We keep turning away people who run coating chambers, drying ovens and lab vessels, because we have no pump for them. I want a two-stage, oil-sealed rotary vane vacuum pump, about 1,000 a year. It should move at least 8 L/s and get down to 0.1 Pa partial pressure or better. It will run day and night for years, indoors at 5 to 40 °C, off 380 V three-phase, with no cooling water or compressed air on site. Some of the loads are damp, and that water mustn't collect in the oil. Customers do their own overhauls with ordinary workshop tools.

It has to stand on 850 x 450 mm of floor, stay under 600 mm high and weigh no more than 170 kg with its oil. Our customers' lines already use our own inlet flange: 85 mm across, four 7 mm holes on a 70 mm circle, a 56 mm sealing face and a 36 mm bore. They hang a vent valve and hose on it, about 5 kg. If that valve sticks when the power drops, the oil still has to stay out of their vessel. The exhaust must take a G2 pipe thread. People work right beside these pumps, so nobody should be able to reach the moving parts; go by ISO 13857.

Works cost has to stay under €1,500. We're an iron foundry with a machine shop. The foundry can't get solid lumps over about 100 mm thick to come out sound, and I don't want fitters sorting or shimming parts on the bench.

---

**What the duty asks**

The pump must sweep more than 8 L/s, because some gas always leaks back. Its walls carry 1 bar from outside. The gas work peaks well above the final vacuum: 100,000 Pa / e x 0.0089 m³/s is about 330 W. Vane friction and cold, stiff oil come on top, so I take a standard 1.1 kW four-pole motor.

**Slow iron vanes and a compact footprint**

1. **Belt drive at 320 r/min.** The motor runs at 1,420 r/min, and pulleys of 63 and 280 mm bring that down to 320. The vane tips then reach 105 mm x 33.5 rad/s = 3.5 m/s. A direct-driven pump of the same proportions and capacity would be smaller and lighter, but its tips would rub at about 9.5 m/s, day and night. The mass limit leaves room for the slow pump. A gearbox would give the same speed, but two V-belts and a stock motor serve the cost limit better.

2. **Motor beside the pump, shafts pointing the same way.** The shafts stand 407 mm apart across the frame. With the motor beyond the belts, the machine would be about 670 mm deep against the 450 allowed. Side by side it is 402.

3. **One stepped bore for both stages.** Two bodies bolted together would add a vacuum joint and a shaft alignment. Instead one casting has a 170 mm bore for the high-vacuum stage and 166 mm for the low stage. A partition seats on the step between them.

**Moving the gas**

4. **High stage 106 mm long.** The rotor is 129.9 mm in diameter and sits 20 mm off centre. The largest pocket is about 7,860 mm² x 106 mm, carried twice a turn: 1.67 L, or 8.9 L/s.

5. **A relief flap on the high stage.** The 52 mm low stage sweeps only 0.80 L a turn. At high inlet pressure the surplus needs its own way out, so each stage has a rubber exhaust flap. At mid-glass 48 mm of oil stands over their seat.

6. **Air bled in for damp loads.** A needle valve with a 3 mm orifice admits air to the low stage's compression side, so that vapour can leave before it condenses. A sprung ball keeps gas from blowing back.

**Holding 0.05 mm without shims**

7. **The partition locates both rotors.** It carries a bronze bush for their inner journals. Each rotor has a thrust collar that stands 0.03 mm proud of its sealing land and runs on the end of the bush. Wave washers behind the sliding outer bearing rings keep the collars there. The grinding of the collar sets the gap, and nobody selects a shim.

8. **0.07 mm at the covers.** This takes the drum's growth: 10 K hotter than the casing adds 106 x 0.000011 x 10 = 0.012 mm.

9. **Rotors of continuously cast ductile iron.** The drums are too thick for our foundry. The high rotor and drive shaft are one piece. At the motor's breakdown torque, 69 N m at the pump, shear is about 38 MPa on the 21 mm left under the pulley's key seat.

10. **Spring-loaded vanes.** Two 13 mm iron vanes share each rotor's slot, with springs between their heels. They press on the bore even at low speed.

**Oil that feeds the pump but stays out of the vessel**

11. **Jets high in the bath.** Two 0.6 mm jets draw oil 11 mm below the middle of the sight glass. After a stop under vacuum, only the oil above their mouths can be drawn in through them. That is about 0.43 L of the 2 L charge, against some 0.45 L of free room in the low stage.

12. **Drive bearing between two lip seals.** It stands in oil from the box, so the inner seal holds vacuum against oil and not against air.

**Heat, frame and fingers**

13. **Finned stator.** Four fins round the barrel shed heat to still air.

14. **Welded channel frame.** Slots let the motor slide 45 mm in to fit the belts and 29 mm out to tension them.

15. **Perforated guard.** Its 8 mm holes stand at least 18 mm from the pulley rims. Its front reaches down to the frame on both sides of the pump's hub; ending at 80 mm on the left, it would leave 35 mm open. To come down over the hub it needs a slot 98 mm wide. A hub plate on the rear rail, 94 mm wide, fills that slot below the hub and leaves no gap there over 7 mm.

**Making it**

- *Stator, covers, oil box, lid, inlet pipe, pump pulley:* sand-cast grey iron, with draft, rounded edges and stock on the machined faces. This suits our foundry at 1,000 a year: the thickest solid lump, the high cover's hub, is 71 mm high as cast, against its 100 mm.
- *Rotors, partition, valve seat:* machined from continuously cast iron, with the running and sealing faces ground.
- *Vanes:* milled and ground iron.
- *Bush:* turned bronze, bored to size after pressing.
- *Guard, hub plate, baffle, flap stops:* bent sheet, laser cut, with the guard's perforated panels punched.
- *Flaps and flat gaskets:* die-cut NBR.
- *Bought:* motor, SPZ belts, 6007 and 6005 bearings, lip seals, O-rings, wave washers, strainer, sight glass and fasteners.

**Assembly**

1. Weld and paint the frame.
2. Press the bush into the partition, grind both flush and bore the bush. Heat the stator to 150 °C, seat the partition on the step and let it cool under clamp. Drill for the hollow oil pin and drive it.
3. Slide in the high rotor with its vanes and springs. Fit cover, bearing, washer and seals.
4. Raise the cover until the rotor drags, lower it 0.05 mm on a dial, tighten and dowel. Do the same at the low end.
5. Fit valve seat, jets, flaps and stops, then strainer and inlet pipe, then oil box, baffle and lid.
6. Fit plugs and air valve, and key on the pulleys.
7. Bolt the hub plate to the rear rail. Bolt pump and motor down, wire the motor, tension the belts and close the guard.
8. Fill, run in and test.

**Check against the brief**

- *8 L/s:* to be tested. The swept 8.9 L/s leaves 10% for losses.
- *0.1 Pa partial pressure:* to be tested; I expect about 0.06 Pa.
- *Damp loads:* to be tested with the air valve open.
- *5 to 40 °C without water:* to be tested, both the cold start and the oil temperature at 40 °C.
- *380 V three-phase:* met, with a 380 V motor linked in star.
- *Long running life:* to be tested; the 3.5 m/s tip speed serves it.
- *Floor and height:* met, 743 x 402 x 537 mm against 850 x 450 x 600 mm.
- *170 kg:* met, under 150 kg with oil.
- *Inlet flange and G2 exhaust:* met. The flange is 85 mm across, with four 7 mm holes on 70 mm, a 56 mm face and a 36 mm bore; the lid is tapped G2.
- *5 kg on the inlet:* met. Hung 200 mm off the axis, it puts 49 N x 200 mm / 5,970 mm³ = 1.6 MPa in the pipe's neck; even weak grey iron bears about 150 MPa.
- *Oil kept out of the vessel:* to be tested. The margin in the low stage is thin, and a restart must push that oil out again. Filled to the glass's upper edge, over 0.8 L would stand above the jets, more than the stage holds, so the glass needs a mark at the 2 L level, which the model lacks.
- *ISO 13857:* missed. The guard is open round the motor, with about 30 mm over its end shield, which gives the motor room to slide. Before any pump is released, this opening must be closed, and checked against ISO 13857 over the travel that tensions the belts. What has to be worked out is a shutter that moves with the motor, closes the corners below its shield too, and still lets the guard down. The model doesn't have it yet.
- *Workshop overhaul:* to be tested. Both ball bearings are pressed onto their shafts inside the covers' hubs, where a puller has little to grip. Flaps are under the lid and vanes behind the covers. The inner lip seal is slow to reach, behind the drive bearing. So the pump needs a loose puller plate, still to be drawn, of 15 mm steel, with an M16 forcing screw in its middle and four slots for M6 studs, which fit the screw holes in both hubs. The screw pushes on the shaft's end, and the studs draw the cover off together with its bearing; that has to be tried at both ends. At the drive end the circlip and the hub plate come off first.
- *No sorting or shimming:* met. At the high cover the ground faces may be off by 0.026 mm in all, which with 0.012 mm of growth stays within the 0.07 mm gap. Each cover does need setting on a dial.
- *€1,500:* not costed. The stock motor, belts, single stator casting and plain bush serve it.

design.py (build123d, millimetres) builds the pieces and their assembly, and ends with product, the parts list, where each made piece names the folder of its shop programs. Its other words: bodies: what moves as one, the first standing still; joins: how the copies of a body hold; joints: a tree, each at 0 in the pose drawn; after: joints that move first; holds_by: the pair that keeps a setting, or hand, or load; flexible: thin and springy; stops: copies that meet at the end of a range; couples: gears, screws, belts and cables; followers: pushed along until they touch; springs: their two ends; cables: drawn only; order: each copy with the way it comes from, and how far; show: about six seconds of the product at work; along: threaded on before the wire is fixed; in_place: wound, tied or threaded where it sits; limbs: a latch, tab or flap that bends as part of its piece; yearly: how many are made in a year; spec: the ratings, loads, sizes and flows of such a product; drives: what moves each axis; tools: tool points with their payload; harnesses: wires and cables with their ends, holds and runs, cut to length; fills: oil, gas, sand, potting or vacuum in a vessel, not drawn; tolerances: datums, sizes and fits that matter, by piece. Part 1 of 4:

FILE: design.py
"""Belt-driven two-stage rotary vane vacuum pump, 8 L/s at 320 r/min."""
from math import acos, atan2, cos, degrees, hypot, radians, sin, sqrt, tan

from build123d import *


# ---- Frame: welded channel
RAIL_H, RAIL_W, RAIL_T = 45, 35, 4  # parallel flanges without root radii
FRAME_LEFT, FRAME_RIGHT, FRAME_DEPTH = -190, 535, 390
INNER_LEFT, INNER_RIGHT = FRAME_LEFT + RAIL_W, FRAME_RIGHT - RAIL_W
PUMP_RAIL_X, MOTOR_RAIL_Y, REAR_RAIL_Y = 117, 172, 257  # backs of the webs
ANCHOR_D, ANCHOR_YS, ANCHOR_OFF = 14, (30, 300), 19
SLOT_W, SLOT_IN, SLOT_OUT = 9, 48, 32
HEAD_WAY_W, HEAD_WAY_H = 20, 6  # lets the motor bolts' heads through the right rail's web

# ---- Stator: its origin lies on the bore's axis at mid length
PUMP_Y, BORE_Z = 140, 167
BORE_D, LOW_BORE_D, OFFSET = 170, 166, 20  # the step between the bores seats the partition
HIGH_L, PARTITION_L, LOW_L = 106, 66, 52
HALF = (HIGH_L + PARTITION_L + LOW_L) / 2
HIGH_Y, LOW_Y = HALF - HIGH_L / 2, LOW_L / 2 - HALF
STEP_Y = LOW_L - HALF
PARTITION_Y = STEP_Y + PARTITION_L / 2
SHAFT_Z = BORE_Z + OFFSET
DRAFT, CAST_STOCK, SPOT_FACE = 1.5, 3, 2
CAST_HALF = HALF + 2 * CAST_STOCK
BARREL_R, RIM_R, FLANGE_T, FLANGE_STEP = 96, 103, 21, 1
FIN_R, FIN_PITCH, FIN_TIP, FIN_ROOT = 118, 33, 5, 8
GUSSET_Y = 1.5 * FIN_PITCH
EAR_R, COVER_PCD, COVER_BOLTS, DOWEL_ANGLE, DOWEL_D, DOWEL_L = 13.5, 212, 6, 16, 8, 35
BROW_R = COVER_PCD / 2 + EAR_R
FOOT_X, FOOT_Y, FOOT_T, FOOT_HEEL, FOOT_REACH, FOOT_IN, FOOT_OUT = 98, 84, 12, 64, 115, 40, 102
FOOT_Z, FOOT_HOLE, LEG_X, LEG_T, LEG_END, LEG_LEAN = RAIL_H - BORE_Z, 12, 76, 10, 81, 12
COVER_THREAD_L, DECK_THREAD_L, DRAIN_D, DRAIN_THREAD, DRAIN_THREAD_L, FINE = 17, 13, 10, 16, 21, 1.5
DECK_Z, DECK_W, DECK_T, DECK_R, NECK_W = 133, 190, 24, 18, 128
DRAIN_X, DRAIN_Y, DRAIN_Z, DRAIN_FACE, DRAIN_BLOCK_W, DRAIN_BLOCK_TOP = -81, -61, 86, -121, 37, 118
BALLAST_Y, BALLAST_Z, BALLAST_FACE, BALLAST_BOSS_D, BALLAST_WAY_D, BALLAST_WAY_L = -72, 51, 108, 22, 4, 46

# ---- Gas and oil ways
INLET_KNEE_Z, INLET_SLOPE = 113, 34
PORT_X, HIGH_PORT_D, HIGH_PORT_PITCH, LOW_PORT_D, LOW_PORT_PITCH = 36, 14, 22, 12, 16
LOW_PORT_YS = (LOW_Y, LOW_Y + LOW_PORT_PITCH)
CHANNEL_W, CHANNEL_DEPTH, CHANNEL_TURN_Y, POCKET = 18, 20, 21, (24, 66, 8)
TRANSFER, TRANSFER_D, PORT_DEPTH = (-38, -78), 20, 70
PORTS = [*((PORT_X, HIGH_Y + k * HIGH_PORT_PITCH, HIGH_PORT_D) for k in (-1, 0, 1)), *((PORT_X, y, LOW_PORT_D) for y in LOW_PORT_YS), (*TRANSFER, TRANSFER_D)]
SPILL_W, SPILL_DEPTH, SPILL_OFF, SPILL_ANGLE = 8, 3, 53, 72  # grooves in the bore, cut about an axis so far off the bore's, at that angle above +x
SPILLS = [*((HIGH_Y + k * HIGH_PORT_PITCH, BORE_D) for k in range(-2, 3)), *((LOW_Y + k * LOW_PORT_PITCH, LOW_BORE_D) for k in range(-1, 2))]
OILWAY_D, OILWAY_Z, OILWAY_Y, GUTTER_W, GUTTER_DEPTH = 4, 100, 90, 5, 3
STANDPIPE_X, HUB_WAY_XS = -22, (-9, 9)
REAR_JET, CHANNEL_JET, FEED, VENT = (STANDPIPE_X, -OILWAY_Y), (-15, -47), (STANDPIPE_X, OILWAY_Y), (STANDPIPE_X, 74)
STANDPIPES = (REAR_JET, CHANNEL_JET, FEED, VENT)

# ---- Rotors, vanes and shaft
SEAL_GAP, VANE_PLAY, VANE_END_PLAY, JOURNAL_PLAY = 0.05, 0.04, 0.12, 0.03
PARTITION_GAP, COVER_GAP = 0.03, 0.07  # at a drum's sealing lands: the first is its thrust collar's height, the second takes its growth when hot
DOWEL_PRESS, PARTITION_PRESS, BUSH_PRESS, BEARING_PRESS, PULLEY_PRESS, SEAL_PRESS = 0.02, 0.07, 0.06, 0.015, 0.01, 0.2
HIGH_ROTOR_D, LOW_ROTOR_D = (bore - 2 * (OFFSET + SEAL_GAP) for bore in (BORE_D, LOW_BORE_D))
DISH_FROM, DISH_TO, DISH = 26, 52, 1
SLOT_T, SLOT_OVER, HIGH_VANE_H, LOW_VANE_H, VANE_TIP_R = 13, 0.5, 79, 77, 12
FLUTE_W, FLUTE_DEPTH, FLUTE_LAND, HIGH_FLUTES, LOW_FLUTES = 10, 3, 14, (-18, 18), (0,)
POCKET_D, POCKET_DEPTH = 7.5, 28
SPRING_D, SPRING_WIRE, SPRING_FREE, SPRING_COILS = 7, 1, 85, 36
HIGH_SPRINGS, LOW_SPRINGS = (-36, 0, 36), (-14, 14)
STUB_D, BUSH_D, TONGUE_T, TONGUE_L, TONGUE_PLAY, STUB_GAP = 35, 55, SLOT_T, 12, 0.06, 1
BUSH_L, BUSH_LEAD, BUSH_GROOVE_W, BUSH_GROOVE_DEPTH, THRUST_GROOVE_W = PARTITION_L, 1.5, 2, 0.6, 3
PIN_D, PIN_L, PIN_SEAT_L = 6, 40, 22
LAND_D, SHOULDER_D, SHAFT_D, PULLEY_SEAT_D, SHAFT_THREAD, SHAFT_THREAD_L, SHAFT_RELIEF, CENTRE_D = 42, 40, 35, 25, 12, 19, 4, 4
HIGH_BEARING, LOW_BEARING = (SHAFT_D, 43.6, 62, 14, 8), (25, 32, 47, 12, 6.35)  # 6007 and 6005: bore, inner ring, outside, width, balls
BALL_PLAY, BEARING_FLOAT = 0.04, 1  # the outer rings slide in their seats, and stand so far off the seats' floors
HIGH_WAVE, LOW_WAVE = (51, 61, 5), (40, 46, 3.5)  # wave washers of 80 and 55 N as fitted: bore, outside, free height
WAVES, WAVE_T, WAVE_ROOM, WAVE_PRESS = 3, 0.5, 2, 0.3
LOW_WALL, LOW_SHOULDER_D, PULLER_THREAD_L = 10, 31, 12
LOW_ROTOR_END = -LOW_L / 2 - LOW_WALL - LOW_BEARING[3]
INNER_SEAL, OUTER_SEAL = (LAND_D, 55, 8), (SHAFT_D, 50, 7)  # DIN 3760: shaft, outside, width
KEY_W, KEY_H, KEY_L, KEY_SUNK, KEYWAY_DEPTH = 8, 7, 28, 4, 3.3  # DIN 6885
KEY_SEAT_R, RELIEF_D, RELIEF_R = 0.5, 9.4, 1.5
SHAFT_GROOVE = (33, 1.6)  # DIN 471: diameter, width

# ---- Covers: z runs outward from the running face, y up
COVER_T, COVER_WEB, COVER_POCKET_R, RIB_T, RIB_END_H, BOLT_SEAT_D, BOLT_SEAT_H = 20, 8, 84, 9, 16, 20, 21
RIB_ANGLES = (30, 150, 210, 270, 330)
LOW_HUB_D, LOW_HUB_H, LOW_RIB_H, OIL_BOSS_W, OIL_BOSS_H, OIL_BOSS_AT = 82, 28, 25, 25, 25, 13
OIL_PLUG_D, OIL_PLUG_PITCH, OIL_PLUG_L, OIL_PLUG_THREAD_L = 8, 1, 8, 11  # DIN 906
OIL_BOSS_BORE, OIL_GROOVE_D, OIL_GROOVE_W = OIL_PLUG_D - OIL_PLUG_PITCH, 54, 2.5
LOW_OILWAY, HIGH_OILWAY = ((0,), 0, 73), (HUB_WAY_XS, 19, 80)  # places across the boss, slope, length
CAP_D, CAP_T, CAP_PCD, CAP_DISH_D, CAP_THREAD_L = 80, 7, 66, 40, 11
HIGH_HUB_D, HIGH_HUB_H, HIGH_RIB_H, INNER_SEAL_AT, OIL_ROOM_D, BEARING_AT = 90, 68, 40, 24, 57, 44
RETAINER_D, RETAINER_T, RETAINER_PCD, RETAINER_THREAD_L, RETAINER_LIP = 88, 6, 76, 14, 2
RETAINER_RING_AT, RETAINER_GROOVE = 3.5, (58.2, 3.15)  # diameter, width
BEARING_END = BEARING_AT + HIGH_BEARING[3]
RETAINER_AT, CAP_SPIGOT_AT = BEARING_END + WAVE_ROOM, LOW_WALL + LOW_BEARING[3] + WAVE_ROOM
RETAINER_L = HIGH_HUB_H - RETAINER_AT + RETAINER_T

# ---- Exhaust valves
GASKET_T, SQUEEZED = 1, 0.8  # flat rubber is clamped to this share of its thickness
SEAT_W, SEAT_L, SEAT_T, SEAT_R = 132, 194, 10, 8
JET_FLATS, JET_THREAD, JET_L, JET_RELIEF, JET_NECK_D = 10, 8, 9, 2, 6.2
JET_D, JET_LAND, JET_WAY_D = 0.6, 3, 4
SEAT_SCREWS = [*((x, y) for x in (-58, 58) for y in (-87, -29, 29, 87)), (0, 12)]  # the last fits one way round only
VALVE_HOLE_D, VALVE_GRID = 9, (12, 14, 2, 4)
FLAP_T, FLAP_HEEL, FLAP_SCREW_X, FLAP_ROOT, FLAP_TIP, FLAP_LIFT, FLAP_HOLE, STOP_T = 2, -14, -4, 8, 51, 12, 12.5, 2
HIGH_FLAP, LOW_FLAP = (66, 44), (36, 18)  # width, screw pitch
LOW_FLAP_Y = sum(LOW_PORT_YS) / 2
BAFFLE_T, BAFFLE_L, BAFFLE_H, BAFFLE_SCREWS = 2, 190, 92, ((-44, -58), (-44, 58))
BAFFLE_TOE, BAFFLE_WALL, BAFFLE_LIP, BAFFLE_LIP_H = -52, -29, 72, 22

# ---- Oil box, lid and exhaust
BOX_W, BOX_L, BOX_H, BOX_R, BOX_WALL, BOX_FLOOR, BOX_TAPER = 208, 256, 139, 13, 6, 8, 3
BOX_RIM_W, BOX_RIM_H, COLUMN_R = 5, 10, 9  # inside
BOX_SCREWS = [(x, y) for x in (-81, 81) for y in (-87, -29, 29, 87)]
LID_SCREWS = [(x, y) for x in (-86, 86) for y in (-111, 0, 111)]
WINDOW, NOTCH_W, NOTCH_L, HEAD_SEAT_D, LID_THREAD_L = (SEAT_W + 4, SEAT_L + 4, SEAT_R + 2), 12, 20, 15, 18
LID_T, DOME_W, DOME_L, DOME_H, DOME_WALL, LID_SINK = 12, 149, 194, 49, 6, 8
OUTLET_BOSS_D, LID_H, G2_D, G2_PITCH, G2_L, G2_RELIEF, G2_RELIEF_D = 86, 56, 59.6, 2.309, 13, 4, 56  # G2, ISO 228
FILL_AT, FILL_BOSS_D, FILL_THREAD, FILL_THREAD_L = (-74, -54), 42, 20, 25
FILL_PLUG, DRAIN_PLUG = (FILL_THREAD, 23, 28, 17, 6), (DRAIN_THREAD, 19, 22, 14, 6)  # thread, its length, collar, flats, head
PLUG_COLLAR_T, PLUG_RELIEF, FINE_RELIEF_DEPTH = 3, 3, 1.1
NECK_D, NECK_BORE, NECK_H, NECK_WINDOWS, NECK_WINDOW_D = 65, 50, 34, 12, 10
HOOD_D, HOOD_TOP_D, HOOD_H, HOOD_WALL, HOOD_SOCKET = 100, 72, 26, 6, 8
HOOD_LIP, HOOD_PRESS, NECK_WINDOW_Z = 5, 0.08, NECK_H - HOOD_SOCKET - 1 - NECK_WINDOW_D / 2
SIGHT_Y, SIGHT_Z, SIGHT_FACE = -79, 58, -113
SIGHT_D, SIGHT_T, SIGHT_RING_BORE, SIGHT_FLARE, SIGHT_PCD = 50, 4, 20, 2.5, 39
GLASS_D, GLASS_T, GLASS_PLAY, SIGHT_WINDOW, SIGHT_GASKET_T, SIGHT_WALL, SIGHT_THREAD_L = 30, 6, 1, 18, 2, 17, 9.5
SIGHT_AT, SIGHT_DEPTH = (SIGHT_FACE, SIGHT_Y, SIGHT_Z), GLASS_T + 2 * SQUEEZED * SIGHT_GASKET_T
SIGHT_BORES = ((GLASS_D + GLASS_PLAY, SIGHT_DEPTH), (SIGHT_WINDOW, SIGHT_WALL + 1))
SEAL_WASHER_T = 1.5
# Jets and feed pipe draw oil as long as the glass shows any. The 0.43 L of a full charge that stand over the jets fit into the low stage at a stop
JET_UNDER, FEED_UNDER, VENT_OVER = 2, 14, 3  # their mouths, from the window's lower and upper edge
JET_H, FEED_H = (SIGHT_Z - SIGHT_WINDOW / 2 - under - SEAT_T for under in (JET_UNDER, FEED_UNDER))
VENT_H = SIGHT_Z + SIGHT_WINDOW / 2 + VENT_OVER - SEAT_T

INLET_X, INLET_Y, ELBOW_Z, INLET_BORE = -160, 43, 135, 36
SQUARE, PIPE_FOOT, SQUARE_PITCH, SQUARE_T, ELBOW_T, DUCT_W = 96, 94, 72, 15, 17, 50
PIPE_H, PIPE_D, PIPE_NECK_D, PIPE_SHOULDER, PIPE_ROOM_D, PIPE_RELIEF = 182, 59, 46, 118, 46, 2.5
FLANGE_D, FLANGE_PCD, FLANGE_HOLE, FLANGE_H, FACE_D, FACE_H, FLANGE_TURN, BLANK_T = 85, 70, 7, 11, 56, 6, 60, 3
STRAINER_RIM_D, STRAINER_RIM_T, STRAINER_H, STRAINER_TIP_D, STRAINER_T = 54, 1, 105, 14, 0.8
STRAINER_SLITS, STRAINER_ROWS, STRAINER_OPEN, STRAINER_SEAT_D = 16, 4, 0.5, 55
COVER_RING, ELBOW_RING, FACE_RING, OIL_RING = (178, 3), (60, 3), (42, 3), (5, 2)  # bore, cord
NEEDLE_RING, RETAINER_RING, CAP_RING = (7, 1.5), (58, 2.5), (51, 2.5)

# ---- Gas ballast valve: z runs outward from its sealing face
BALLAST_THREAD, BALLAST_IN, BALLAST_L, ORIFICE_D, BALL_D, BALL_SEAT, NEEDLE_SEAT = 12, 15, 38, 3, 6, 4, 10
BALLAST_THREAD_L, BALLAST_DEPTH, NEEDLE_RING_AT, NEEDLE_PIN_AT, NEEDLE_PIN_D, NEEDLE_LIFT = 16, 20, 28, 34, 2, 2
BALLAST_FLATS, BALLAST_HEX_L, BALLAST_RELIEF, BALLAST_D, BALLAST_BORE, GLAND_BORE, AIR_HOLE_AT = 18, 9, 2.5, 16, 7, 9.5, 12.5
NEEDLE_THREAD, NEEDLE_PITCH, BARREL_THREAD_ZS, NEEDLE_THREAD_ZS = 8, 1, (15, 24), (16.5, 23)
NEEDLE_TIP_D, NEEDLE_D, STEM_D, STEM_AT, STEM_GROOVE_D, STEM_GROOVE_W, NEEDLE_PIN_L = 2, 4.5, GLAND_BORE - 0.1, 25, 7.1, 2, 6
KNOB_AT, KNOB_D, KNOB_L, KNURL_D, KNURL_L = BALLAST_L + 1, 22, 15, 8, 10
BALL_AT, BALL_LIFT, BALLAST_OPEN = BALL_SEAT - sqrt(BALL_D**2 - ORIFICE_D**2) / 2, 4, 360 * NEEDLE_LIFT / NEEDLE_PITCH
CHECK_SPRING_D, CHECK_SPRING_WIRE, CHECK_SPRING_FREE, CHECK_SPRING_COILS = 5, 0.4, 22, 15
CHECK_SPRING_L = BALLAST_DEPTH + SEAL_WASHER_T + BALL_AT - sqrt(BALL_D**2 - (CHECK_SPRING_D - 2 * CHECK_SPRING_WIRE) ** 2) / 2

# ---- Motor, IEC 90L: its origin lies on the shaft's shoulder
MOTOR_X, MOTOR_Y, MOTOR_H = 407, 333, 90
MOTOR_Z = RAIL_H + MOTOR_H
MOTOR_A, MOTOR_B, MOTOR_C, MOTOR_K, MOTOR_SHAFT_D, MOTOR_SHAFT_L = 140, 125, 56, 10, 24, 50  # IEC 60072-1
MOTOR_FEET = [(x, y) for x in (-MOTOR_A / 2, MOTOR_A / 2) for y in (-MOTOR_C, -MOTOR_C - MOTOR_B)]
MOTOR_FOOT_T, MOTOR_HEEL, MOTOR_TOE, MOTOR_FOOT_OVER, MOTOR_LEG_X, MOTOR_LEG_T = 12, 44, 87, 15, 48, 9
MOTOR_R, MOTOR_NOSE, MOTOR_TAIL, MOTOR_JOURNAL_D = 69, -32, -225, 30
MOTOR_FIN_R, MOTOR_FIN_CORNER, MOTOR_FIN_RUN_OUT, MOTOR_SPINE_W = 83, 76, (-38, -52), 9
MOTOR_FINS, MOTOR_FIN_PITCHES, MOTOR_FIN_TIP, MOTOR_FIN_DRAFT = 7, (15, 13), 3, 4
SHIELD_R, SHIELD_T, SHIELD_HUB_D, SHIELD_FACE, SHIELD_PCD, SHIELD_LUG_D, SHIELD_RIBS, SHIELD_RIB_T = 72, 12, 64, -2, 152, 15, 6, 4
COWL_R, COWL_END_R, COWL_FROM, COWL_CONE, COWL_END, COWL_T = 85, 70, -207, -258, -284, 2
GRILLE_R, GRILLE_PITCH, GRILLE_HOLE = 62, 9, 7
FAN_AT, FAN_D, FAN_HUB_D, FAN_L, FAN_BLADES, FAN_T = -231, 132, 36, 30, 7, 2
COWL_SCREW_Y, PLATE_ANGLE, PLATE_R, PLATE_Y, PLATE_SIZE, PLATE_T = -216, 131, 81, -129, (60, 28), 0.5
TBOX_Y, TBOX_SIZE, TBOX_R, TBOX_ROOT, TBOX_FLOOR, TBOX_RIM, TBOX_WALL, TBOX_LID_T = -102, 88, 9, -45, -88, -136, 4, 3
TBOX_SCREW, MOTOR_THREAD_L, GLAND_X, GLAND_Y, GLAND_THREAD = 36, 13, -116, -114, 16
BOARD_SIZE, BOARD_T, BOARD_Z, BOARD_FOOT, STUD_PITCH, STUD_L, EARTH_AT = (56, 36), 10, 14, 4, 18, 10, (28, -22)
LEAD_D, LEAD_Z, GROMMET_HOLE = 7, 22, 12

# ---- Belt drive, SPZ to ISO 4183
PUMP_DATUM, MOTOR_DATUM, GROOVE_PITCH, GROOVE_DEPTH, DATUM_W, DATUM_DEPTH, BELT_H = 280, 63, 12, 11, 8.5, 2, 8
BELT_Y, PULLEY_W, PULLEY_HUB_L, PULLEY_HUB_D, PULLEY_RIM_BORE = 353, 30, 34, 54, 238
PULLEY_HOLES, PULLEY_HOLE_D, PULLEY_HOLE_PCD = 4, 70, 156
PULLEY_Y, SHOULDER_R, HUB_LEAD = 328, 0.8, 1  # the shaft's shoulder, its radius, and the chamfer that clears it
MOTOR_PULLEY_L, MOTOR_HUB_D, SET_SCREW_AT, SET_SCREW_L, MOTOR_KEY_AT, MOTOR_KEY_L = 48, 48, 41, 8, 26, 40
SHAFT_LAND_END, SHAFT_CLIP_AT, SHAFT_SHOULDER = HIGH_L / 2 + BEARING_AT, HIGH_L / 2 + BEARING_END, PULLEY_Y - PUMP_Y - HIGH_Y  # from the drum's middle
SHAFT_STEP = SHAFT_SHOULDER + PULLEY_HUB_L - 1
SHAFT_END = SHAFT_STEP + SHAFT_RELIEF + SHAFT_THREAD_L

# ---- Belt guard
GUARD_T, GUARD_W, GUARD_R, GUARD_END, GUARD_END_R, GUARD_BEND = 1.5, 72, 150, (404, 164), 76, 2
GUARD_BOLT_YS, GUARD_BOLT_OFF, GUARD_HOLE = (330, 376), 22, 8
GUARD_NOTCH = (10, 54)  # clears the motor's shield at the slots' outer end: depth, height
SKIRT_Z, SKIRT_FOLD, SKIRT_PLAY = 5, 14, 2  # the back reaches down between the end rails
FRONT_END, HUB_SLOT_R = 330, 49  # the front, as far as pump and motor hide it
HUB_PLATE_R, HUB_PLATE_UNDER, HUB_BOLT_XS = 47, 16, (-30, 30)  # fills the slot under the hub: half its width and its hollow's radius, its top below the shaft's axis
FRONT_FOLD, TAB_XS, TAB_W, TAB_BOLT_IN = 22, (130, 250), 52, 12  # its fold, and the tab that is bolted to the rear rail
MESH_HOLE, MESH_PITCH, MESH_MARGIN, MESH_FOOT = 8, 13, 14, 74

PITCH = {4: 0.7, 6: 1, 8: 1.25}
CLEAR = {4: 4.5, 6: 6.6, 8: 9, 10: 11}
HEXAGON = {4: (7, 2.8, 3.2), 6: (10, 4, 5.2), 8: (13, 5.3, 6.8), 10: (16, 6.4, 8.4)}  # flats, head, nut
WASHER = {4: (4.3, 9, 0.8), 6: (6.4, 12, 1.6), 8: (8.4, 16, 1.6), 10: (10.5, 20, 2), 12: (13, 35, 5)}
LOCK = {6: (6.1, 9.9, 1.6), 8: (8.1, 12.7, 2), 10: (10.2, 16, 2.5)}  # split washers DIN 7980, pressed flat
UP, DOWN, RIGHT, LEFT, BACK, FRONT = (0, 0, 1), (0, 0, -1), (1, 0, 0), (-1, 0, 0), (0, 1, 0), (0, -1, 0)
STANDING = (Align.CENTER, Align.CENTER, Align.MIN)


# ---------------------------------------------------------------- Features
def polar(r, angle, centre=(0, 0)):
    return centre[0] + r * cos(radians(angle)), centre[1] + r * sin(radians(angle))


def circle_of(d, count, start=0, centre=(0, 0)):
    return [polar(d / 2, start + 360 * k / count, centre) for k in range(count)]


def facing(at, way):
    """A plane at a point, with its z along way; on upright planes its y points up."""
    return Plane(at, x_dir=RIGHT if abs(Vector(way).Z) == 1 else Vector(UP).cross(Vector(way)), z_dir=way)


def outline(points, plane=Plane.XY):
    """A sketch through corners (u, v) or (u, v, radius)."""
    corners = [p[:2] for p in points]
    if sum(a[0] * b[1] - a[1] * b[0] for a, b in zip(corners, corners[1:] + corners[:1])) < 0:
        corners.reverse()
    with BuildSketch(plane) as sketch:
        Polygon(*corners, align=None)
        for u, v, radius in (p for p in points if len(p) == 3):
            fillet(sketch.vertices().sort_by_distance((u, v, 0))[0], radius)
    return sketch.sketch


def pad(w, h, radius, plane=Plane.XY):
    with BuildSketch(plane) as sketch:
        RectangleRounded(w, h, radius)
    return sketch.sketch


def turned(points, at=(0, 0, 0), way=UP, mode=Mode.ADD):
    """Revolves corners (r, z) about way through at."""
    frame = facing(at, way)
    revolve(outline(points, Plane(at, x_dir=frame.x_dir, z_dir=-frame.y_dir)), Axis(at, way), mode=mode)


def bored(points, at, way):
    """A round hole through corners (r, z), at one place or at each of a list."""
    with BuildPart() as tool:
        turned(points)
    with Locations([facing(place, way) for place in (at if isinstance(at, list) else [at])]):
        add(tool.part, mode=Mode.SUBTRACT)


def drill(at, way, d, depth, point=False):
    bored([(0, 0), (d / 2, 0), (d / 2, depth), (0, depth + 0.3 * d * point)], at, way)


def tap(at, way, d, depth, pitch=None):
    """A blind thread; its core hole runs three pitches further."""
    pitch = pitch or PITCH[d]
    core, end = (d - pitch) / 2, depth + 3 * pitch
    bored([(0, 0), (d / 2, 0), (d / 2, depth), (core, depth), (core, end), (0, end + 0.6 * core)], at, way)


def boss(sketch, height, edge, taper=DRAFT):
    """A drafted cast pad with a rounded top edge."""
    with BuildPart() as part:
        extrude(sketch, height, taper=taper)
        top = part.faces().sort_by(Axis((0, 0, 0), sketch.faces()[0].normal_at()))[-1]
        fillet(top.edges(), edge)
    return part.part


def blend(part, shape, radius, where=lambda middle: True):
    """Adds a shape to a casting, with a fillet where the two meet."""
    add(shape)
    fillet([e for e in part.edges(Select.NEW) if where(e.center())], radius)


def groove_sizes(ring):
    """Inner radius, outer radius and depth of a face groove that squeezes its O-ring by a quarter."""
    middle, half = (ring[0] + ring[1]) / 2, ring[1] * 2 / 3 + 0.075
    return middle - half, middle + half, 0.75 * ring[1]


def ring_groove(ring, at=(0, 0, 0), way=UP):
    inner, outer, depth = groove_sizes(ring)
    turned([(inner, 0), (outer, 0), (outer, depth), (inner, depth)], at, way, Mode.SUBTRACT)


def centre_hole(z, way):
    """60 degrees, for grinding between centres."""
    turned([(0, 0), (CENTRE_D / 2, 0), (0, CENTRE_D * cos(radians(30)))], (0, 0, z), way, Mode.SUBTRACT)


def hexagon(flats, z0, z1):
    """A hexagon with its corners chamfered at both ends."""
    corner, edge = flats / sqrt(3), 0.06 * flats
    with BuildPart() as part:
        with BuildSketch(Plane.XY.offset(z0)):
            RegularPolygon(corner, 6)
        extrude(amount=z1 - z0)
        turned([(0, z0), (flats / 2 - 0.05, z0), (corner + 0.05, z0 + edge), (corner + 0.05, z1 - edge), (flats / 2 - 0.05, z1), (0, z1)], mode=Mode.INTERSECT)
    return part.part


def keyed_bore(bore, length):
    """A hub's bore along z, with a lead-in at z = 0 and its keyway toward +y."""
    turned([(0, 0), (bore / 2 + HUB_LEAD, 0), (bore / 2, HUB_LEAD), (bore / 2, length), (0, length)], mode=Mode.SUBTRACT)
    Box(KEY_W, bore / 2 + KEYWAY_DEPTH, length, align=(Align.CENTER, Align.MIN, Align.MIN), mode=Mode.SUBTRACT)


def key_seat(d, middle, length=KEY_L):
    """A shaft's key seat, on its +y side."""
    with BuildPart() as seat:
        with BuildSketch(Plane((0, d / 2 - KEY_SUNK, middle), x_dir=UP, z_dir=BACK)):
            SlotOverall(length, KEY_W)
        extrude(amount=KEY_H)
        fillet(seat.edges().group_by(Axis.Y)[0], KEY_SEAT_R)
    add(seat.part, mode=Mode.SUBTRACT)


STATOR_ENDS = ((-1, BACK), (1, FRONT))
COVER_HOLES = circle_of(COVER_PCD, COVER_BOLTS)
DOWELS = circle_of(COVER_PCD, 2, -DOWEL_ANGLE)
CAP_HOLES, RETAINER_HOLES, FLANGE_HOLES = circle_of(CAP_PCD, 4, 45), circle_of(RETAINER_PCD, 4, 45), circle_of(FLANGE_PCD, 4)
SIGHT_HOLES = circle_of(SIGHT_PCD, 3, 90)
SIGHT_SCREWS = [(SIGHT_FACE, SIGHT_Y + y, SIGHT_Z + z) for y, z in SIGHT_HOLES]
SQUARE_HOLES = [(x * SQUARE_PITCH / 2, y * SQUARE_PITCH / 2) for x in (-1, 1) for y in (-1, 1)]


# ---------------------------------------------------------------- Frame
def channel(length, side):
    """Channel along x, the back of its web on y = 0, its flanges toward side."""
    w, t = side * RAIL_W, side * RAIL_T
    section = [(0, 0), (w, 0), (w, RAIL_T), (t, RAIL_T), (t, RAIL_H - RAIL_T), (w, RAIL_H - RAIL_T), (w, RAIL_H), (0, RAIL_H)]
    extrude(outline(section, Plane.YZ), length)


SLOT_XS = [MOTOR_X + x + (SLOT_OUT - SLOT_IN) / 2 for x in (-MOTOR_A / 2, MOTOR_A / 2)]
REAR_RAIL_SLOTS = [(x - INNER_LEFT, MOTOR_Y - MOTOR_C - REAR_RAIL_Y) for x in SLOT_XS]
MOTOR_RAIL_SLOTS = [(x - PUMP_RAIL_X, MOTOR_Y - MOTOR_C - MOTOR_B - MOTOR_RAIL_Y) for x in SLOT_XS]
PUMP_RAIL_HOLES = [(PUMP_Y + y - RAIL_W, PUMP_RAIL_X - FOOT_X) for y in (-FOOT_Y, FOOT_Y)]
RIGHT_RAIL_SLOTS = [(MOTOR_Y + y, INNER_RIGHT - SLOT_XS[1]) for x, y in MOTOR_FEET if x > 0]
LEAD_HOLE = (MOTOR_Y + GLAND_Y, 0, LEAD_Z)


def motor_slots(places, rotation=0):
    with BuildSketch(Plane.XY.offset(RAIL_H)) as slots:
        with Locations(places):
            SlotCenterToCenter(SLOT_IN + SLOT_OUT, SLOT_W, rotation)
    extrude(slots.sketch, -RAIL_T, mode=Mode.SUBTRACT)


def end_rail(side):
    with BuildPart() as rail:
        channel(FRAME_DEPTH, side)
        drill([(along, side * ANCHOR_OFF, 0) for along in ANCHOR_YS], UP, ANCHOR_D, RAIL_T)
        drill([(along, side * GUARD_BOLT_OFF, RAIL_H) for along in GUARD_BOLT_YS], DOWN, CLEAR[6], RAIL_T)
    return rail.part


def make_left_rail():
    return end_rail(1)


def make_right_rail():
    """The motor's outer slots run on into it."""
    with BuildPart() as rail:
        add(end_rail(-1))
        motor_slots(RIGHT_RAIL_SLOTS, 90)
        with Locations([(along, 0, RAIL_H - RAIL_T - HEAD_WAY_H) for along, _ in RIGHT_RAIL_SLOTS]):
            Box(HEAD_WAY_W, 3 * RAIL_T, HEAD_WAY_H, align=STANDING, mode=Mode.SUBTRACT)
        drill(LEAD_HOLE, FRONT, GROMMET_HOLE, RAIL_T)
    return rail.part


def make_front_rail():
    with BuildPart() as rail:
        channel(INNER_RIGHT - INNER_LEFT, -1)
    return rail.part


def make_rear_rail():
    with BuildPart() as rail:
        channel(INNER_RIGHT - INNER_LEFT, 1)
        motor_slots(REAR_RAIL_SLOTS)
        drill([(x - INNER_LEFT, y - REAR_RAIL_Y, RAIL_H) for x, y in TAB_BOLTS + HUB_BOLTS], DOWN, 6, RAIL_T)  # tapped: the guard covers the channel's open side
    return rail.part


def make_motor_rail():
    with BuildPart() as rail:
        channel(INNER_RIGHT - PUMP_RAIL_X, -1)
        motor_slots(MOTOR_RAIL_SLOTS)
    return rail.part


def make_pump_rail():
    """Drilled through both flanges, so that one piece serves left and right."""
    with BuildPart() as rail:
        channel(REAR_RAIL_Y - RAIL_W, 1)
        drill([(x, y, 0) for x, y in PUMP_RAIL_HOLES], UP, FOOT_HOLE, RAIL_H)
    return rail.part


# ---------------------------------------------------------------- Stator
def cover_outline(plane=Plane.XY, grow=0):
    """The rim, seen from outside: a brow over the upper bolts, an ear for each lower one, and at each side a lug for a bolt and a dowel."""
    with BuildSketch(plane) as sketch:
        Circle(RIM_R + grow)
        with Locations(COVER_HOLES[4:]):
            Circle(EAR_R + grow)
        for start, end in ((60, 120), (180 - DOWEL_ANGLE, 180), (360 - DOWEL_ANGLE, 360)):
            SlotArc(Edge.make_circle(COVER_PCD / 2, start_angle=start, end_angle=end), 2 * (EAR_R + grow))
        fillet([v for v in sketch.vertices() if abs(hypot(v.X, v.Y) - RIM_R - grow) < 0.01], 12 - grow)
    return sketch.sketch


def drawn(sketch, y0, y1, reach, edge):
    """An outline in x and z, from y0 to y1 at x = reach, with draft toward the mould's parting at x = 0, and rounded edges."""
    grow = tan(radians(DRAFT))
    plan = [(x, y + side * (reach - abs(x)) * grow) for y, side in ((y0, -1), (y1, 1)) for x in (side * (reach + 5), 0, -side * (reach + 5))]
    with BuildPart() as part:
        extrude(sketch, CAST_HALF, both=True)
        extrude(outline(plan), 2 * DECK_Z, both=True, mode=Mode.INTERSECT)
        drafted = [f for f in part.faces() if abs(abs(f.normal_at().Y) - cos(radians(DRAFT))) < 0.0001]
        fillet([e for f in drafted for e in f.edges() if abs((e @ 0.3).X) > 0.01], edge)
    return part.part


def both_sides(half):
    return half + [(-p[0], *p[1:]) for p in reversed(half) if p[0]]


def stator_trunk():
    """Barrel, neck and deck in one section."""
    under = DECK_Z - DECK_T
    with BuildPart() as trunk:
        with BuildSketch(Plane.XZ) as section:
            Circle(BARREL_R)
            add(outline(both_sides([(NECK_W / 2, 0), (NECK_W / 2, under - 1, 6), (DECK_W / 2, under, 4), (DECK_W / 2, DECK_Z)])))
            fillet([v for v in section.vertices() if abs(hypot(v.X, v.Y) - BARREL_R) < 0.01 and v.Y > 1], 8)
        extrude(amount=CAST_HALF, both=True)
    return trunk.part


def inner_fins():
    y = FIN_PITCH / 2
    with BuildPart() as fins:
        turned([(BARREL_R - 5, y - FIN_ROOT / 2), (FIN_R, y - FIN_TIP / 2, 2), (FIN_R, y + FIN_TIP / 2, 2), (BARREL_R - 5, y + FIN_ROOT / 2)], way=BACK)
        mirror(about=Plane.XZ)
    return fins.part


def outer_fins():
    """They spread downward into the feet's gussets."""
    with BuildSketch(Plane.XZ) as side:
        Circle(FIN_R)
        add(outline(both_sides([(FOOT_REACH - 2, -FIN_R - 0.5), (86, -44)])))
        fillet(side.vertices().filter_by_position(Axis.Y, -FIN_R, -1), 8)
    with BuildPart() as fins:
        add(drawn(side.sketch, GUSSET_Y - FIN_TIP / 2, GUSSET_Y + FIN_TIP / 2, FIN_R, 2))
        mirror(about=Plane.XZ)
    return fins.part


def stator_flanges():
    with BuildPart() as flanges:
        flange = drawn(cover_outline(Plane.XZ, FLANGE_STEP), -2 * HALF, FLANGE_T - HALF, BROW_R, 2.5)
        with PolarLocations(0, 2):
            add(flange)
    return flanges.part


def stator_legs():
    low, high, inner, outer = FOOT_Z + FOOT_T - 4, -55, LEG_X - LEG_T / 2, LEG_X + LEG_T / 2
    with BuildPart() as legs:
        extrude(outline([(inner, low), (outer, low), (outer - LEG_LEAN, high), (inner - LEG_LEAN, high)], Plane.XZ.offset(GUSSET_Y)), LEG_END - GUSSET_Y)
        fillet(legs.edges().group_by(Axis.Y)[0].sort_by(SortBy.LENGTH)[-2:], 4)
        mirror(about=Plane.YZ)
        mirror(about=Plane.XZ)
    return legs.part


def stator_feet():
    sole = [(FOOT_HEEL, FOOT_IN, 6), (FOOT_REACH, FOOT_IN, 6), (FOOT_REACH, FOOT_OUT, 12), (FOOT_HEEL, FOOT_OUT, 6)]
    with BuildPart() as feet:
        add(boss(outline(sole, Plane.XY.offset(FOOT_Z - CAST_STOCK)), FOOT_T + CAST_STOCK, 2))
        mirror(about=Plane.YZ)
        mirror(about=Plane.XZ)
    return feet.part


def elbow_flange():
    """The square seat of the inlet pipe, beside the deck."""
    under, tip, step, root = ELBOW_Z - ELBOW_T, INLET_X - SQUARE / 2, INLET_X + SQUARE / 2, 5 - DECK_W / 2
    rise = (root - tip) * tan(radians(1))
    near, far = INLET_Y - SQUARE / 2, INLET_Y + SQUARE / 2
    with BuildPart() as flange:
        extrude(outline([(tip, near, 10), (root, near - rise), (root, far + rise), (tip, far, 10)]), ELBOW_Z)
        side = [(tip, under), (root, under - rise), (root, DECK_Z), (step, DECK_Z), (step, ELBOW_Z), (tip, ELBOW_Z)]
        extrude(outline(side, Plane.XZ), HALF, both=True, mode=Mode.INTERSECT)
        fillet([e for e in flange.edges() if e.center().Z < under + 1 and e.center().X < root - 1], 2)
    return flange.part


def elbow_duct():
    """Slopes from under the inlet's seat to the barrel."""
    x, top = INLET_X - 29, DECK_Z - 1
    side = outline([(x, top), (x, INLET_KNEE_Z - 13, 24), (-88, 3), (-40, 3), (-40, top)], Plane.XZ)
    return drawn(side, INLET_Y - DUCT_W / 2, INLET_Y + DUCT_W / 2, SQUARE / 2 - INLET_X, 12)


def stator_casting():
    """The stator's outside, with stock on its ends and soles, before the bore, ports and holes."""
    r, w = BALLAST_BOSS_D / 2, DRAIN_BLOCK_W / 2 + 1.5
    with BuildPart() as ballast_boss:
        turned([(0, 60), (r + 1.2, 60), (r, BALLAST_FACE, 2), (0, BALLAST_FACE)], (0, BALLAST_Y, BALLAST_Z), RIGHT)
    block = outline(both_sides([(w, -w, w - 0.5), (w, DRAIN_BLOCK_TOP + 1.5 - DRAIN_Z, 6)]), facing((-55, DRAIN_Y, DRAIN_Z), LEFT))
    with BuildPart() as body:
        add(stator_trunk())
        blend(body, inner_fins(), 4)
        blend(body, outer_fins(), 4)
        blend(body, stator_flanges(), 3, lambda middle: abs(middle.Y) < CAST_HALF - 0.1)
        blend(body, stator_legs(), 3, lambda middle: middle.Z > FOOT_Z + FOOT_T)
        blend(body, stator_feet(), 2.5)
        blend(body, ballast_boss.part, 2.5)
        blend(body, boss(block, -55 - DRAIN_FACE, 2.5), 2)
        blend(body, elbow_flange(), 3, lambda middle: middle.Z < DECK_Z - 0.1)
        blend(body, elbow_duct(), 2.5)
        with BuildSketch(Plane.XY.offset(DECK_Z)):
            Rectangle(DECK_W, 2 * CAST_HALF)
            RectangleRounded(DECK_W, 2 * CAST_HALF, DECK_R, mode=Mode.SUBTRACT)
        extrude(amount=-DECK_T - 2, mode=Mode.SUBTRACT)
    return body.part


def inlet_passage():
    """The cored way from the elbow's flange to the high stage; a vane closes it just before the crescent is largest."""
    knee, way = (INLET_X, INLET_Y, INLET_KNEE_Z), (cos(radians(INLET_SLOPE)), 0, -sin(radians(INLET_SLOPE)))
    with BuildPart() as passage:
        with BuildLine() as path:
            FilletPolyline((INLET_X, INLET_Y, ELBOW_Z), knee, Vector(knee) + Vector(way) * 130, radius=24)
        with BuildSketch(Plane((INLET_X, INLET_Y, ELBOW_Z))):
            Circle(INLET_BORE / 2)
        sweep(path=path.line)
    return passage.part


def deck_channel(plane):
    """The pocket over the high stage's ports and the channel from it to the low stage's inlet."""
    turn = (PORT_X, CHANNEL_TURN_Y)
    with BuildSketch(plane) as sketch:
        with Locations((PORT_X, HIGH_Y)):
            RectangleRounded(*POCKET)
        for a, b in (((PORT_X, HIGH_Y), turn), (turn, TRANSFER)):
            SlotCenterPoint(((a[0] + b[0]) / 2, (a[1] + b[1]) / 2), b, CHANNEL_W)
        with Locations(TRANSFER):
            Circle(TRANSFER_D / 2)
    return sketch.sketch


SPILL_AXIS = Vector(SPILL_OFF, 0, 0).rotate(Axis.Y, -SPILL_ANGLE)
# From under a standpipe, slanting down to the drilling that leads to a cover: top, foot
COVER_WAYS = [(Vector(*pipe, DECK_Z), Vector(x, pipe[1], OILWAY_Z)) for pipe, x in zip((REAR_JET, FEED, VENT), (0, *HUB_WAY_XS))]


def spill_groove(y, bore):
    """Corners (r, y) about SPILL_AXIS. It runs from the exhaust ports to 6 degrees before the sealing line, so that no oil is shut in ahead of a vane."""
    r = bore / 2 + SPILL_DEPTH - SPILL_OFF
    return [(0, y - SPILL_W / 2), (r, y - SPILL_W / 2), (r, y + SPILL_W / 2), (0, y + SPILL_W / 2)]


def make_stator():
    with BuildPart() as stator:
        add(stator_casting())
        with Locations((0, 0, FOOT_Z)):
            Box(3 * DECK_W, 2 * HALF, 3 * DECK_Z, align=STANDING, mode=Mode.INTERSECT)
        r, low, elbow = BORE_D / 2, LOW_BORE_D / 2, (INLET_X, INLET_Y, ELBOW_Z)
        turned([(0, -HALF), (low + 0.3, -HALF), (low, 0.3 - HALF), (low, STEP_Y), (r, STEP_Y), (r, HALF - 0.3), (r + 0.3, HALF), (0, HALF)], way=BACK, mode=Mode.SUBTRACT)
        # Gas ways
        add(inlet_passage(), mode=Mode.SUBTRACT)
        drill(elbow, DOWN, STRAINER_SEAT_D, STRAINER_RIM_T)
        ring_groove(ELBOW_RING, elbow, DOWN)
        for spill in SPILLS:
            turned(spill_groove(*spill), SPILL_AXIS, BACK, Mode.SUBTRACT)
        extrude(deck_channel(Plane.XY.offset(DECK_Z)), -CHANNEL_DEPTH, mode=Mode.SUBTRACT)
        for size in (HIGH_PORT_D, LOW_PORT_D, TRANSFER_D):
            drill([(x, y, DECK_Z) for x, y, d in PORTS if d == size], DOWN, size, PORT_DEPTH)
        ballast = (BALLAST_FACE, BALLAST_Y, BALLAST_Z)
        drill(ballast, LEFT, BALLAST_THREAD, BALLAST_THREAD_L)
        core = BALLAST_THREAD - FINE
        drill(ballast, LEFT, core, BALLAST_DEPTH - 0.3 * (core - CHECK_SPRING_D), point=True)  # its cone seats the check spring
        drill(ballast, LEFT, BALLAST_WAY_D, BALLAST_WAY_L)
        # A jet sprays into the channel, where the low stage draws the air off the oil; only then does a gutter lead it to the bush and the high stage
        with BuildSketch(Plane.XY.offset(DECK_Z - CHANNEL_DEPTH)):
            SlotCenterPoint((Vector(CHANNEL_JET) + (0, PARTITION_Y)) / 2, CHANNEL_JET, GUTTER_W)
        extrude(amount=-GUTTER_DEPTH, mode=Mode.SUBTRACT)
        drill((0, PARTITION_Y, DECK_Z), DOWN, PIN_D, DECK_Z - r + 2)
        # Oil ways to both covers, and the drain
        for top, foot in COVER_WAYS:
            side, way = STATOR_ENDS[foot.Y > 0]
            slant = (foot - top).normalized()
            drill(top - slant * OILWAY_D, slant, OILWAY_D, (foot - top).length + OILWAY_D + 3, point=True)
            drill((foot.X, side * HALF, OILWAY_Z), way, OILWAY_D - 0.5, HALF - abs(foot.Y) + 3, point=True)
        drill((DRAIN_X, DRAIN_Y, DECK_Z), DOWN, DRAIN_D, DECK_Z - DRAIN_Z)
        drill((DRAIN_FACE, DRAIN_Y, DRAIN_Z), RIGHT, DRAIN_THREAD, DRAIN_THREAD_L)
        drill((DRAIN_FACE, DRAIN_Y, DRAIN_Z), RIGHT, DRAIN_THREAD - FINE, DRAIN_X - DRAIN_FACE + 6, point=True)
        # Fastenings
        for side, way in STATOR_ENDS:
            tap([(x, side * HALF, z) for x, z in COVER_HOLES if z > 1], way, 8, COVER_THREAD_L)
            drill([(x, side * HALF, z) for x, z in COVER_HOLES if z < 1], way, 8, FLANGE_T + 2)
            drill([(-side * x, side * HALF, z) for x, z in DOWELS], way, DOWEL_D - DOWEL_PRESS, FLANGE_T + 2)
        tap([(x, y, DECK_Z) for x, y in SEAT_SCREWS], DOWN, 6, DECK_THREAD_L)
        tap([(x, y, DECK_Z) for x, y in BOX_SCREWS], DOWN, 8, DECK_THREAD_L)  # they also take eye bolts to lift the casting
        drill([(INLET_X + x, INLET_Y + y, ELBOW_Z) for x, y in SQUARE_HOLES], DOWN, 8, ELBOW_T + 2)
        drill([(x, y, FOOT_Z) for x in (-FOOT_X, FOOT_X) for y in (-FOOT_Y, FOOT_Y)], UP, FOOT_HOLE, FOOT_T)
    return stator.part


def make_partition():
    """Shrunk into the bore against its step; a hollow pin lines the oil way across the joint. z runs along the bore from its middle, y up."""
    r, seat, h = (BORE_D + PARTITION_PRESS) / 2, BUSH_D / 2, PARTITION_L / 2
    with BuildPart() as wall:
        turned([(0, -h), (r - 0.6, -h), (r, 2 - h), (r, h - 0.3), (r - 0.3, h), (0, h)])
        turned([(0, -h), (seat, -h), (seat, h - BUSH_LEAD), (seat + 0.3, h), (0, h)], (0, OFFSET, 0), mode=Mode.SUBTRACT)
        drill((0, OFFSET, 0), BACK, OILWAY_D, r)
        drill((0, r, 0), FRONT, PIN_D, PIN_SEAT_L, point=True)
    return wall.part


def make_middle_bush():
    """Carries both rotors' inner journals and thrust collars; oil enters between the journals, and grooves lead it along them and over both ends.
    Its ends are ground flush with the partition, and reach past the vanes' heels; then it is bored to size there."""
    bore, r, h = STUB_D / 2, (BUSH_D + BUSH_PRESS) / 2, BUSH_L / 2
    with BuildPart() as bush:
        turned([(bore + 0.5, -h), (r - 0.3, -h), (r, 1 - h), (r, h - 1), (r - 0.3, h), (bore + 0.5, h), (bore, h - 0.5),
                (bore, 2), (bore + 1, 2), (bore + 1, -2), (bore, -2), (bore, 0.5 - h)])
        drill((0, 0, 0), BACK, OILWAY_D, BUSH_D)
        Box(BUSH_GROOVE_W, STUB_D / 2 + BUSH_GROOVE_DEPTH, BUSH_L, align=(Align.CENTER, Align.MIN, Align.CENTER), mode=Mode.SUBTRACT)
        with Locations((0, r, -h), (0, r, h)):
            Box(THRUST_GROOVE_W, 2 * r, 2 * BUSH_GROOVE_DEPTH, mode=Mode.SUBTRACT)
    return bush.part


# ---------------------------------------------------------------- Rotors: z toward the pulley from the drum's middle, y up
# Each rotor's collar runs on an end of the bush. A wave washer behind the ball bearing holds it there, the high one with the atmosphere's 140 N: 0.26 MPa at 0.74 m/s
HIGH_ENDS, LOW_ENDS = (-HIGH_L / 2, HIGH_L / 2 - COVER_GAP), (COVER_GAP - LOW_L / 2, LOW_L / 2)
HIGH_LANDS, LOW_LANDS = (HIGH_ENDS[0] + PARTITION_GAP, HIGH_ENDS[1]), (LOW_ENDS[0], LOW_ENDS[1] - PARTITION_GAP)


def drum(d, ends, under, over):
    """Corners (r, z) of a drum, between the radii of the stubs under and over it."""
    return [(under, ends[0]), (d / 2, ends[0]), (d / 2, ends[1]), (over, ends[1])]


def dish_ends(lands):
    """Leaves a land at the drum's rim to seal on each end wall, with oil behind it; toward the partition the collar stands proud of it."""
    for z, way in zip(lands, (UP, DOWN)):
        turned([(DISH_FROM, -DISH), (BORE_D / 2, -DISH), (BORE_D / 2, 0), (DISH_TO, 0), (DISH_FROM, DISH, 0.4)], (0, 0, z), way, Mode.SUBTRACT)


def high_rotor_blank():
    """Drum, journal and drive shaft are one piece, ground between the same centres."""
    tip, stub, land, r = -(HIGH_L + PARTITION_L - STUB_GAP) / 2 - TONGUE_L, (STUB_D - JOURNAL_PLAY) / 2, LAND_D / 2, SHAFT_D / 2
    bearing, groove, seat, thread = r + BEARING_PRESS / 2, SHAFT_GROOVE[0] / 2, (PULLEY_SEAT_D + PULLEY_PRESS) / 2, SHAFT_THREAD / 2
    land_end, clip, shoulder, step, end = SHAFT_LAND_END, SHAFT_CLIP_AT, SHAFT_SHOULDER, SHAFT_STEP, SHAFT_END
    clip_end, relief_end = clip + SHAFT_GROOVE[1], step + SHAFT_RELIEF
    with BuildPart() as rotor:
        turned([(0, tip), (stub - 1, tip), (stub, tip + 1), *drum(HIGH_ROTOR_D, HIGH_ENDS, stub, land),
                (land, land_end - 3), (SHOULDER_D / 2, land_end), (bearing, land_end), (bearing, clip), (groove, clip), (groove, clip_end), (r, clip_end),
                (r, shoulder - 2), (r - 0.7, shoulder), (seat, shoulder, SHOULDER_R), (seat, step - 1), (seat - 1, step),
                (thread, step), (thread, end - 1.5), (thread - 1.5, end), (0, end)])
        turned([(seat, step), (RELIEF_D / 2, step, RELIEF_R), (RELIEF_D / 2, relief_end, RELIEF_R), (seat, relief_end)], mode=Mode.SUBTRACT)
        centre_hole(tip, UP)
        centre_hole(end, DOWN)
    return rotor.part

def make_high_rotor():
    with BuildPart() as rotor:
        add(high_rotor_blank())
        dish_ends(HIGH_LANDS)
        tip = rotor.faces().sort_by(Axis.Z)[0].center().Z
        key_seat(PULLEY_SEAT_D, SHAFT_SHOULDER + PULLEY_HUB_L / 2)
        Box(BORE_D, SLOT_T, HIGH_L + 2 * SLOT_OVER, mode=Mode.SUBTRACT)
        # The tongue that drives the low rotor
        with Locations([(0, side * (TONGUE_T - TONGUE_PLAY + STUB_D) / 2, tip) for side in (-1, 1)]):
            Box(STUB_D, STUB_D, TONGUE_L, align=STANDING, mode=Mode.SUBTRACT)
    return rotor.part


def low_rotor_blank():
    joint, shoulder, end = (LOW_L + PARTITION_L - STUB_GAP) / 2, LOW_ROTOR_END + LOW_BEARING[3], LOW_ROTOR_END
    seat, neck, stub = (LOW_BEARING[0] + BEARING_PRESS) / 2, LOW_SHOULDER_D / 2 - 0.1, (STUB_D - JOURNAL_PLAY) / 2
    with BuildPart() as rotor:
        turned([(0, end), (seat - 1, end), (seat, end + 1), (seat, shoulder), (neck, shoulder), *drum(LOW_ROTOR_D, LOW_ENDS, neck, stub),
                (stub, joint - 1), (stub - 1, joint), (0, joint)])
    return rotor.part


def make_low_rotor():
    with BuildPart() as rotor:
        add(low_rotor_blank())
        dish_ends(LOW_LANDS)
        joint = rotor.faces().sort_by(Axis.Z)[-1].center().Z
        Box(SLOT_T, BORE_D, LOW_L + 2 * SLOT_OVER, mode=Mode.SUBTRACT)
        with Locations((0, 0, joint - TONGUE_L)):
            Box(BUSH_D, TONGUE_T, TONGUE_L, align=STANDING, mode=Mode.SUBTRACT)
        tap((0, 0, LOW_ROTOR_END), UP, 8, PULLER_THREAD_L)  # to draw the rotor out
    return rotor.part


def vane(height, length, springs, flutes):
    """Its heel on x = 0, its rounded tip toward +x, its length along z, its trailing flank toward +y."""
    half = (SLOT_T - VANE_PLAY) / 2
    flank = height - VANE_TIP_R + sqrt(VANE_TIP_R**2 - half**2)
    with BuildPart() as blade:
        with BuildSketch():
            with BuildLine():
                Polyline((flank, half), (0, half), (0, -half), (flank, -half))
                ThreePointArc((flank, -half), (height, 0), (flank, half))
            make_face()
        extrude(amount=(length - VANE_END_PLAY) / 2, both=True)
        drill([(0, 0, z) for z in springs], RIGHT, POCKET_D, POCKET_DEPTH)
        # Flutes vent the room between the heels to the suction side; the slot covers them within 80 degrees of the sealing line
        with BuildSketch(Plane.XZ.offset(-half)), Locations([(0, z) for z in flutes]):
            SlotOverall(2 * (height - FLUTE_LAND), FLUTE_W)
        extrude(amount=FLUTE_DEPTH, mode=Mode.SUBTRACT)
    return blade.part


def make_high_vane():
    return vane(HIGH_VANE_H, HIGH_L, HIGH_SPRINGS, HIGH_FLUTES)


def make_low_vane():
    return vane(LOW_VANE_H, LOW_L, LOW_SPRINGS, LOW_FLUTES)


def tip_reach(bore, angle):
    """From the rotor's axis to the tip of a vane that touches the bore, angle degrees from the sealing line."""
    a = radians(angle)
    return sqrt((bore / 2 - VANE_TIP_R) ** 2 - (OFFSET * sin(a)) ** 2) - OFFSET * cos(a) + VANE_TIP_R


def high_heel(angle):
    return tip_reach(BORE_D, angle) - HIGH_VANE_H


def low_heel(angle):
    return tip_reach(LOW_BORE_D, angle) - LOW_VANE_H


def ring(bore, outside, length):
    with BuildPart() as part:
        turned([(bore / 2, 0), (outside / 2, 0), (outside / 2, length), (bore / 2, length)])
    return part.part


def make_high_vane_spring():
    return ring(SPRING_D - 2 * SPRING_WIRE, SPRING_D, 2 * (high_heel(90) + POCKET_DEPTH))


def make_low_vane_spring():
    return ring(SPRING_D - 2 * SPRING_WIRE, SPRING_D, low_heel(0) + low_heel(180) + 2 * POCKET_DEPTH)


# ---------------------------------------------------------------- Covers
def rib(angle, width, crest, *ends):
    """A drafted rib at an angle about the hub, between two ends (radius, height)."""
    lean = tan(radians(2))
    with BuildPart() as part:
        loft([outline(both_sides([(width / 2, 1), (width / 2 - (top - 1) * lean, top, crest)]), facing((*polar(r, angle, (0, OFFSET)), 0), (*polar(1, angle), 0)))
              for r, top in ends], ruled=True)
    return part.part
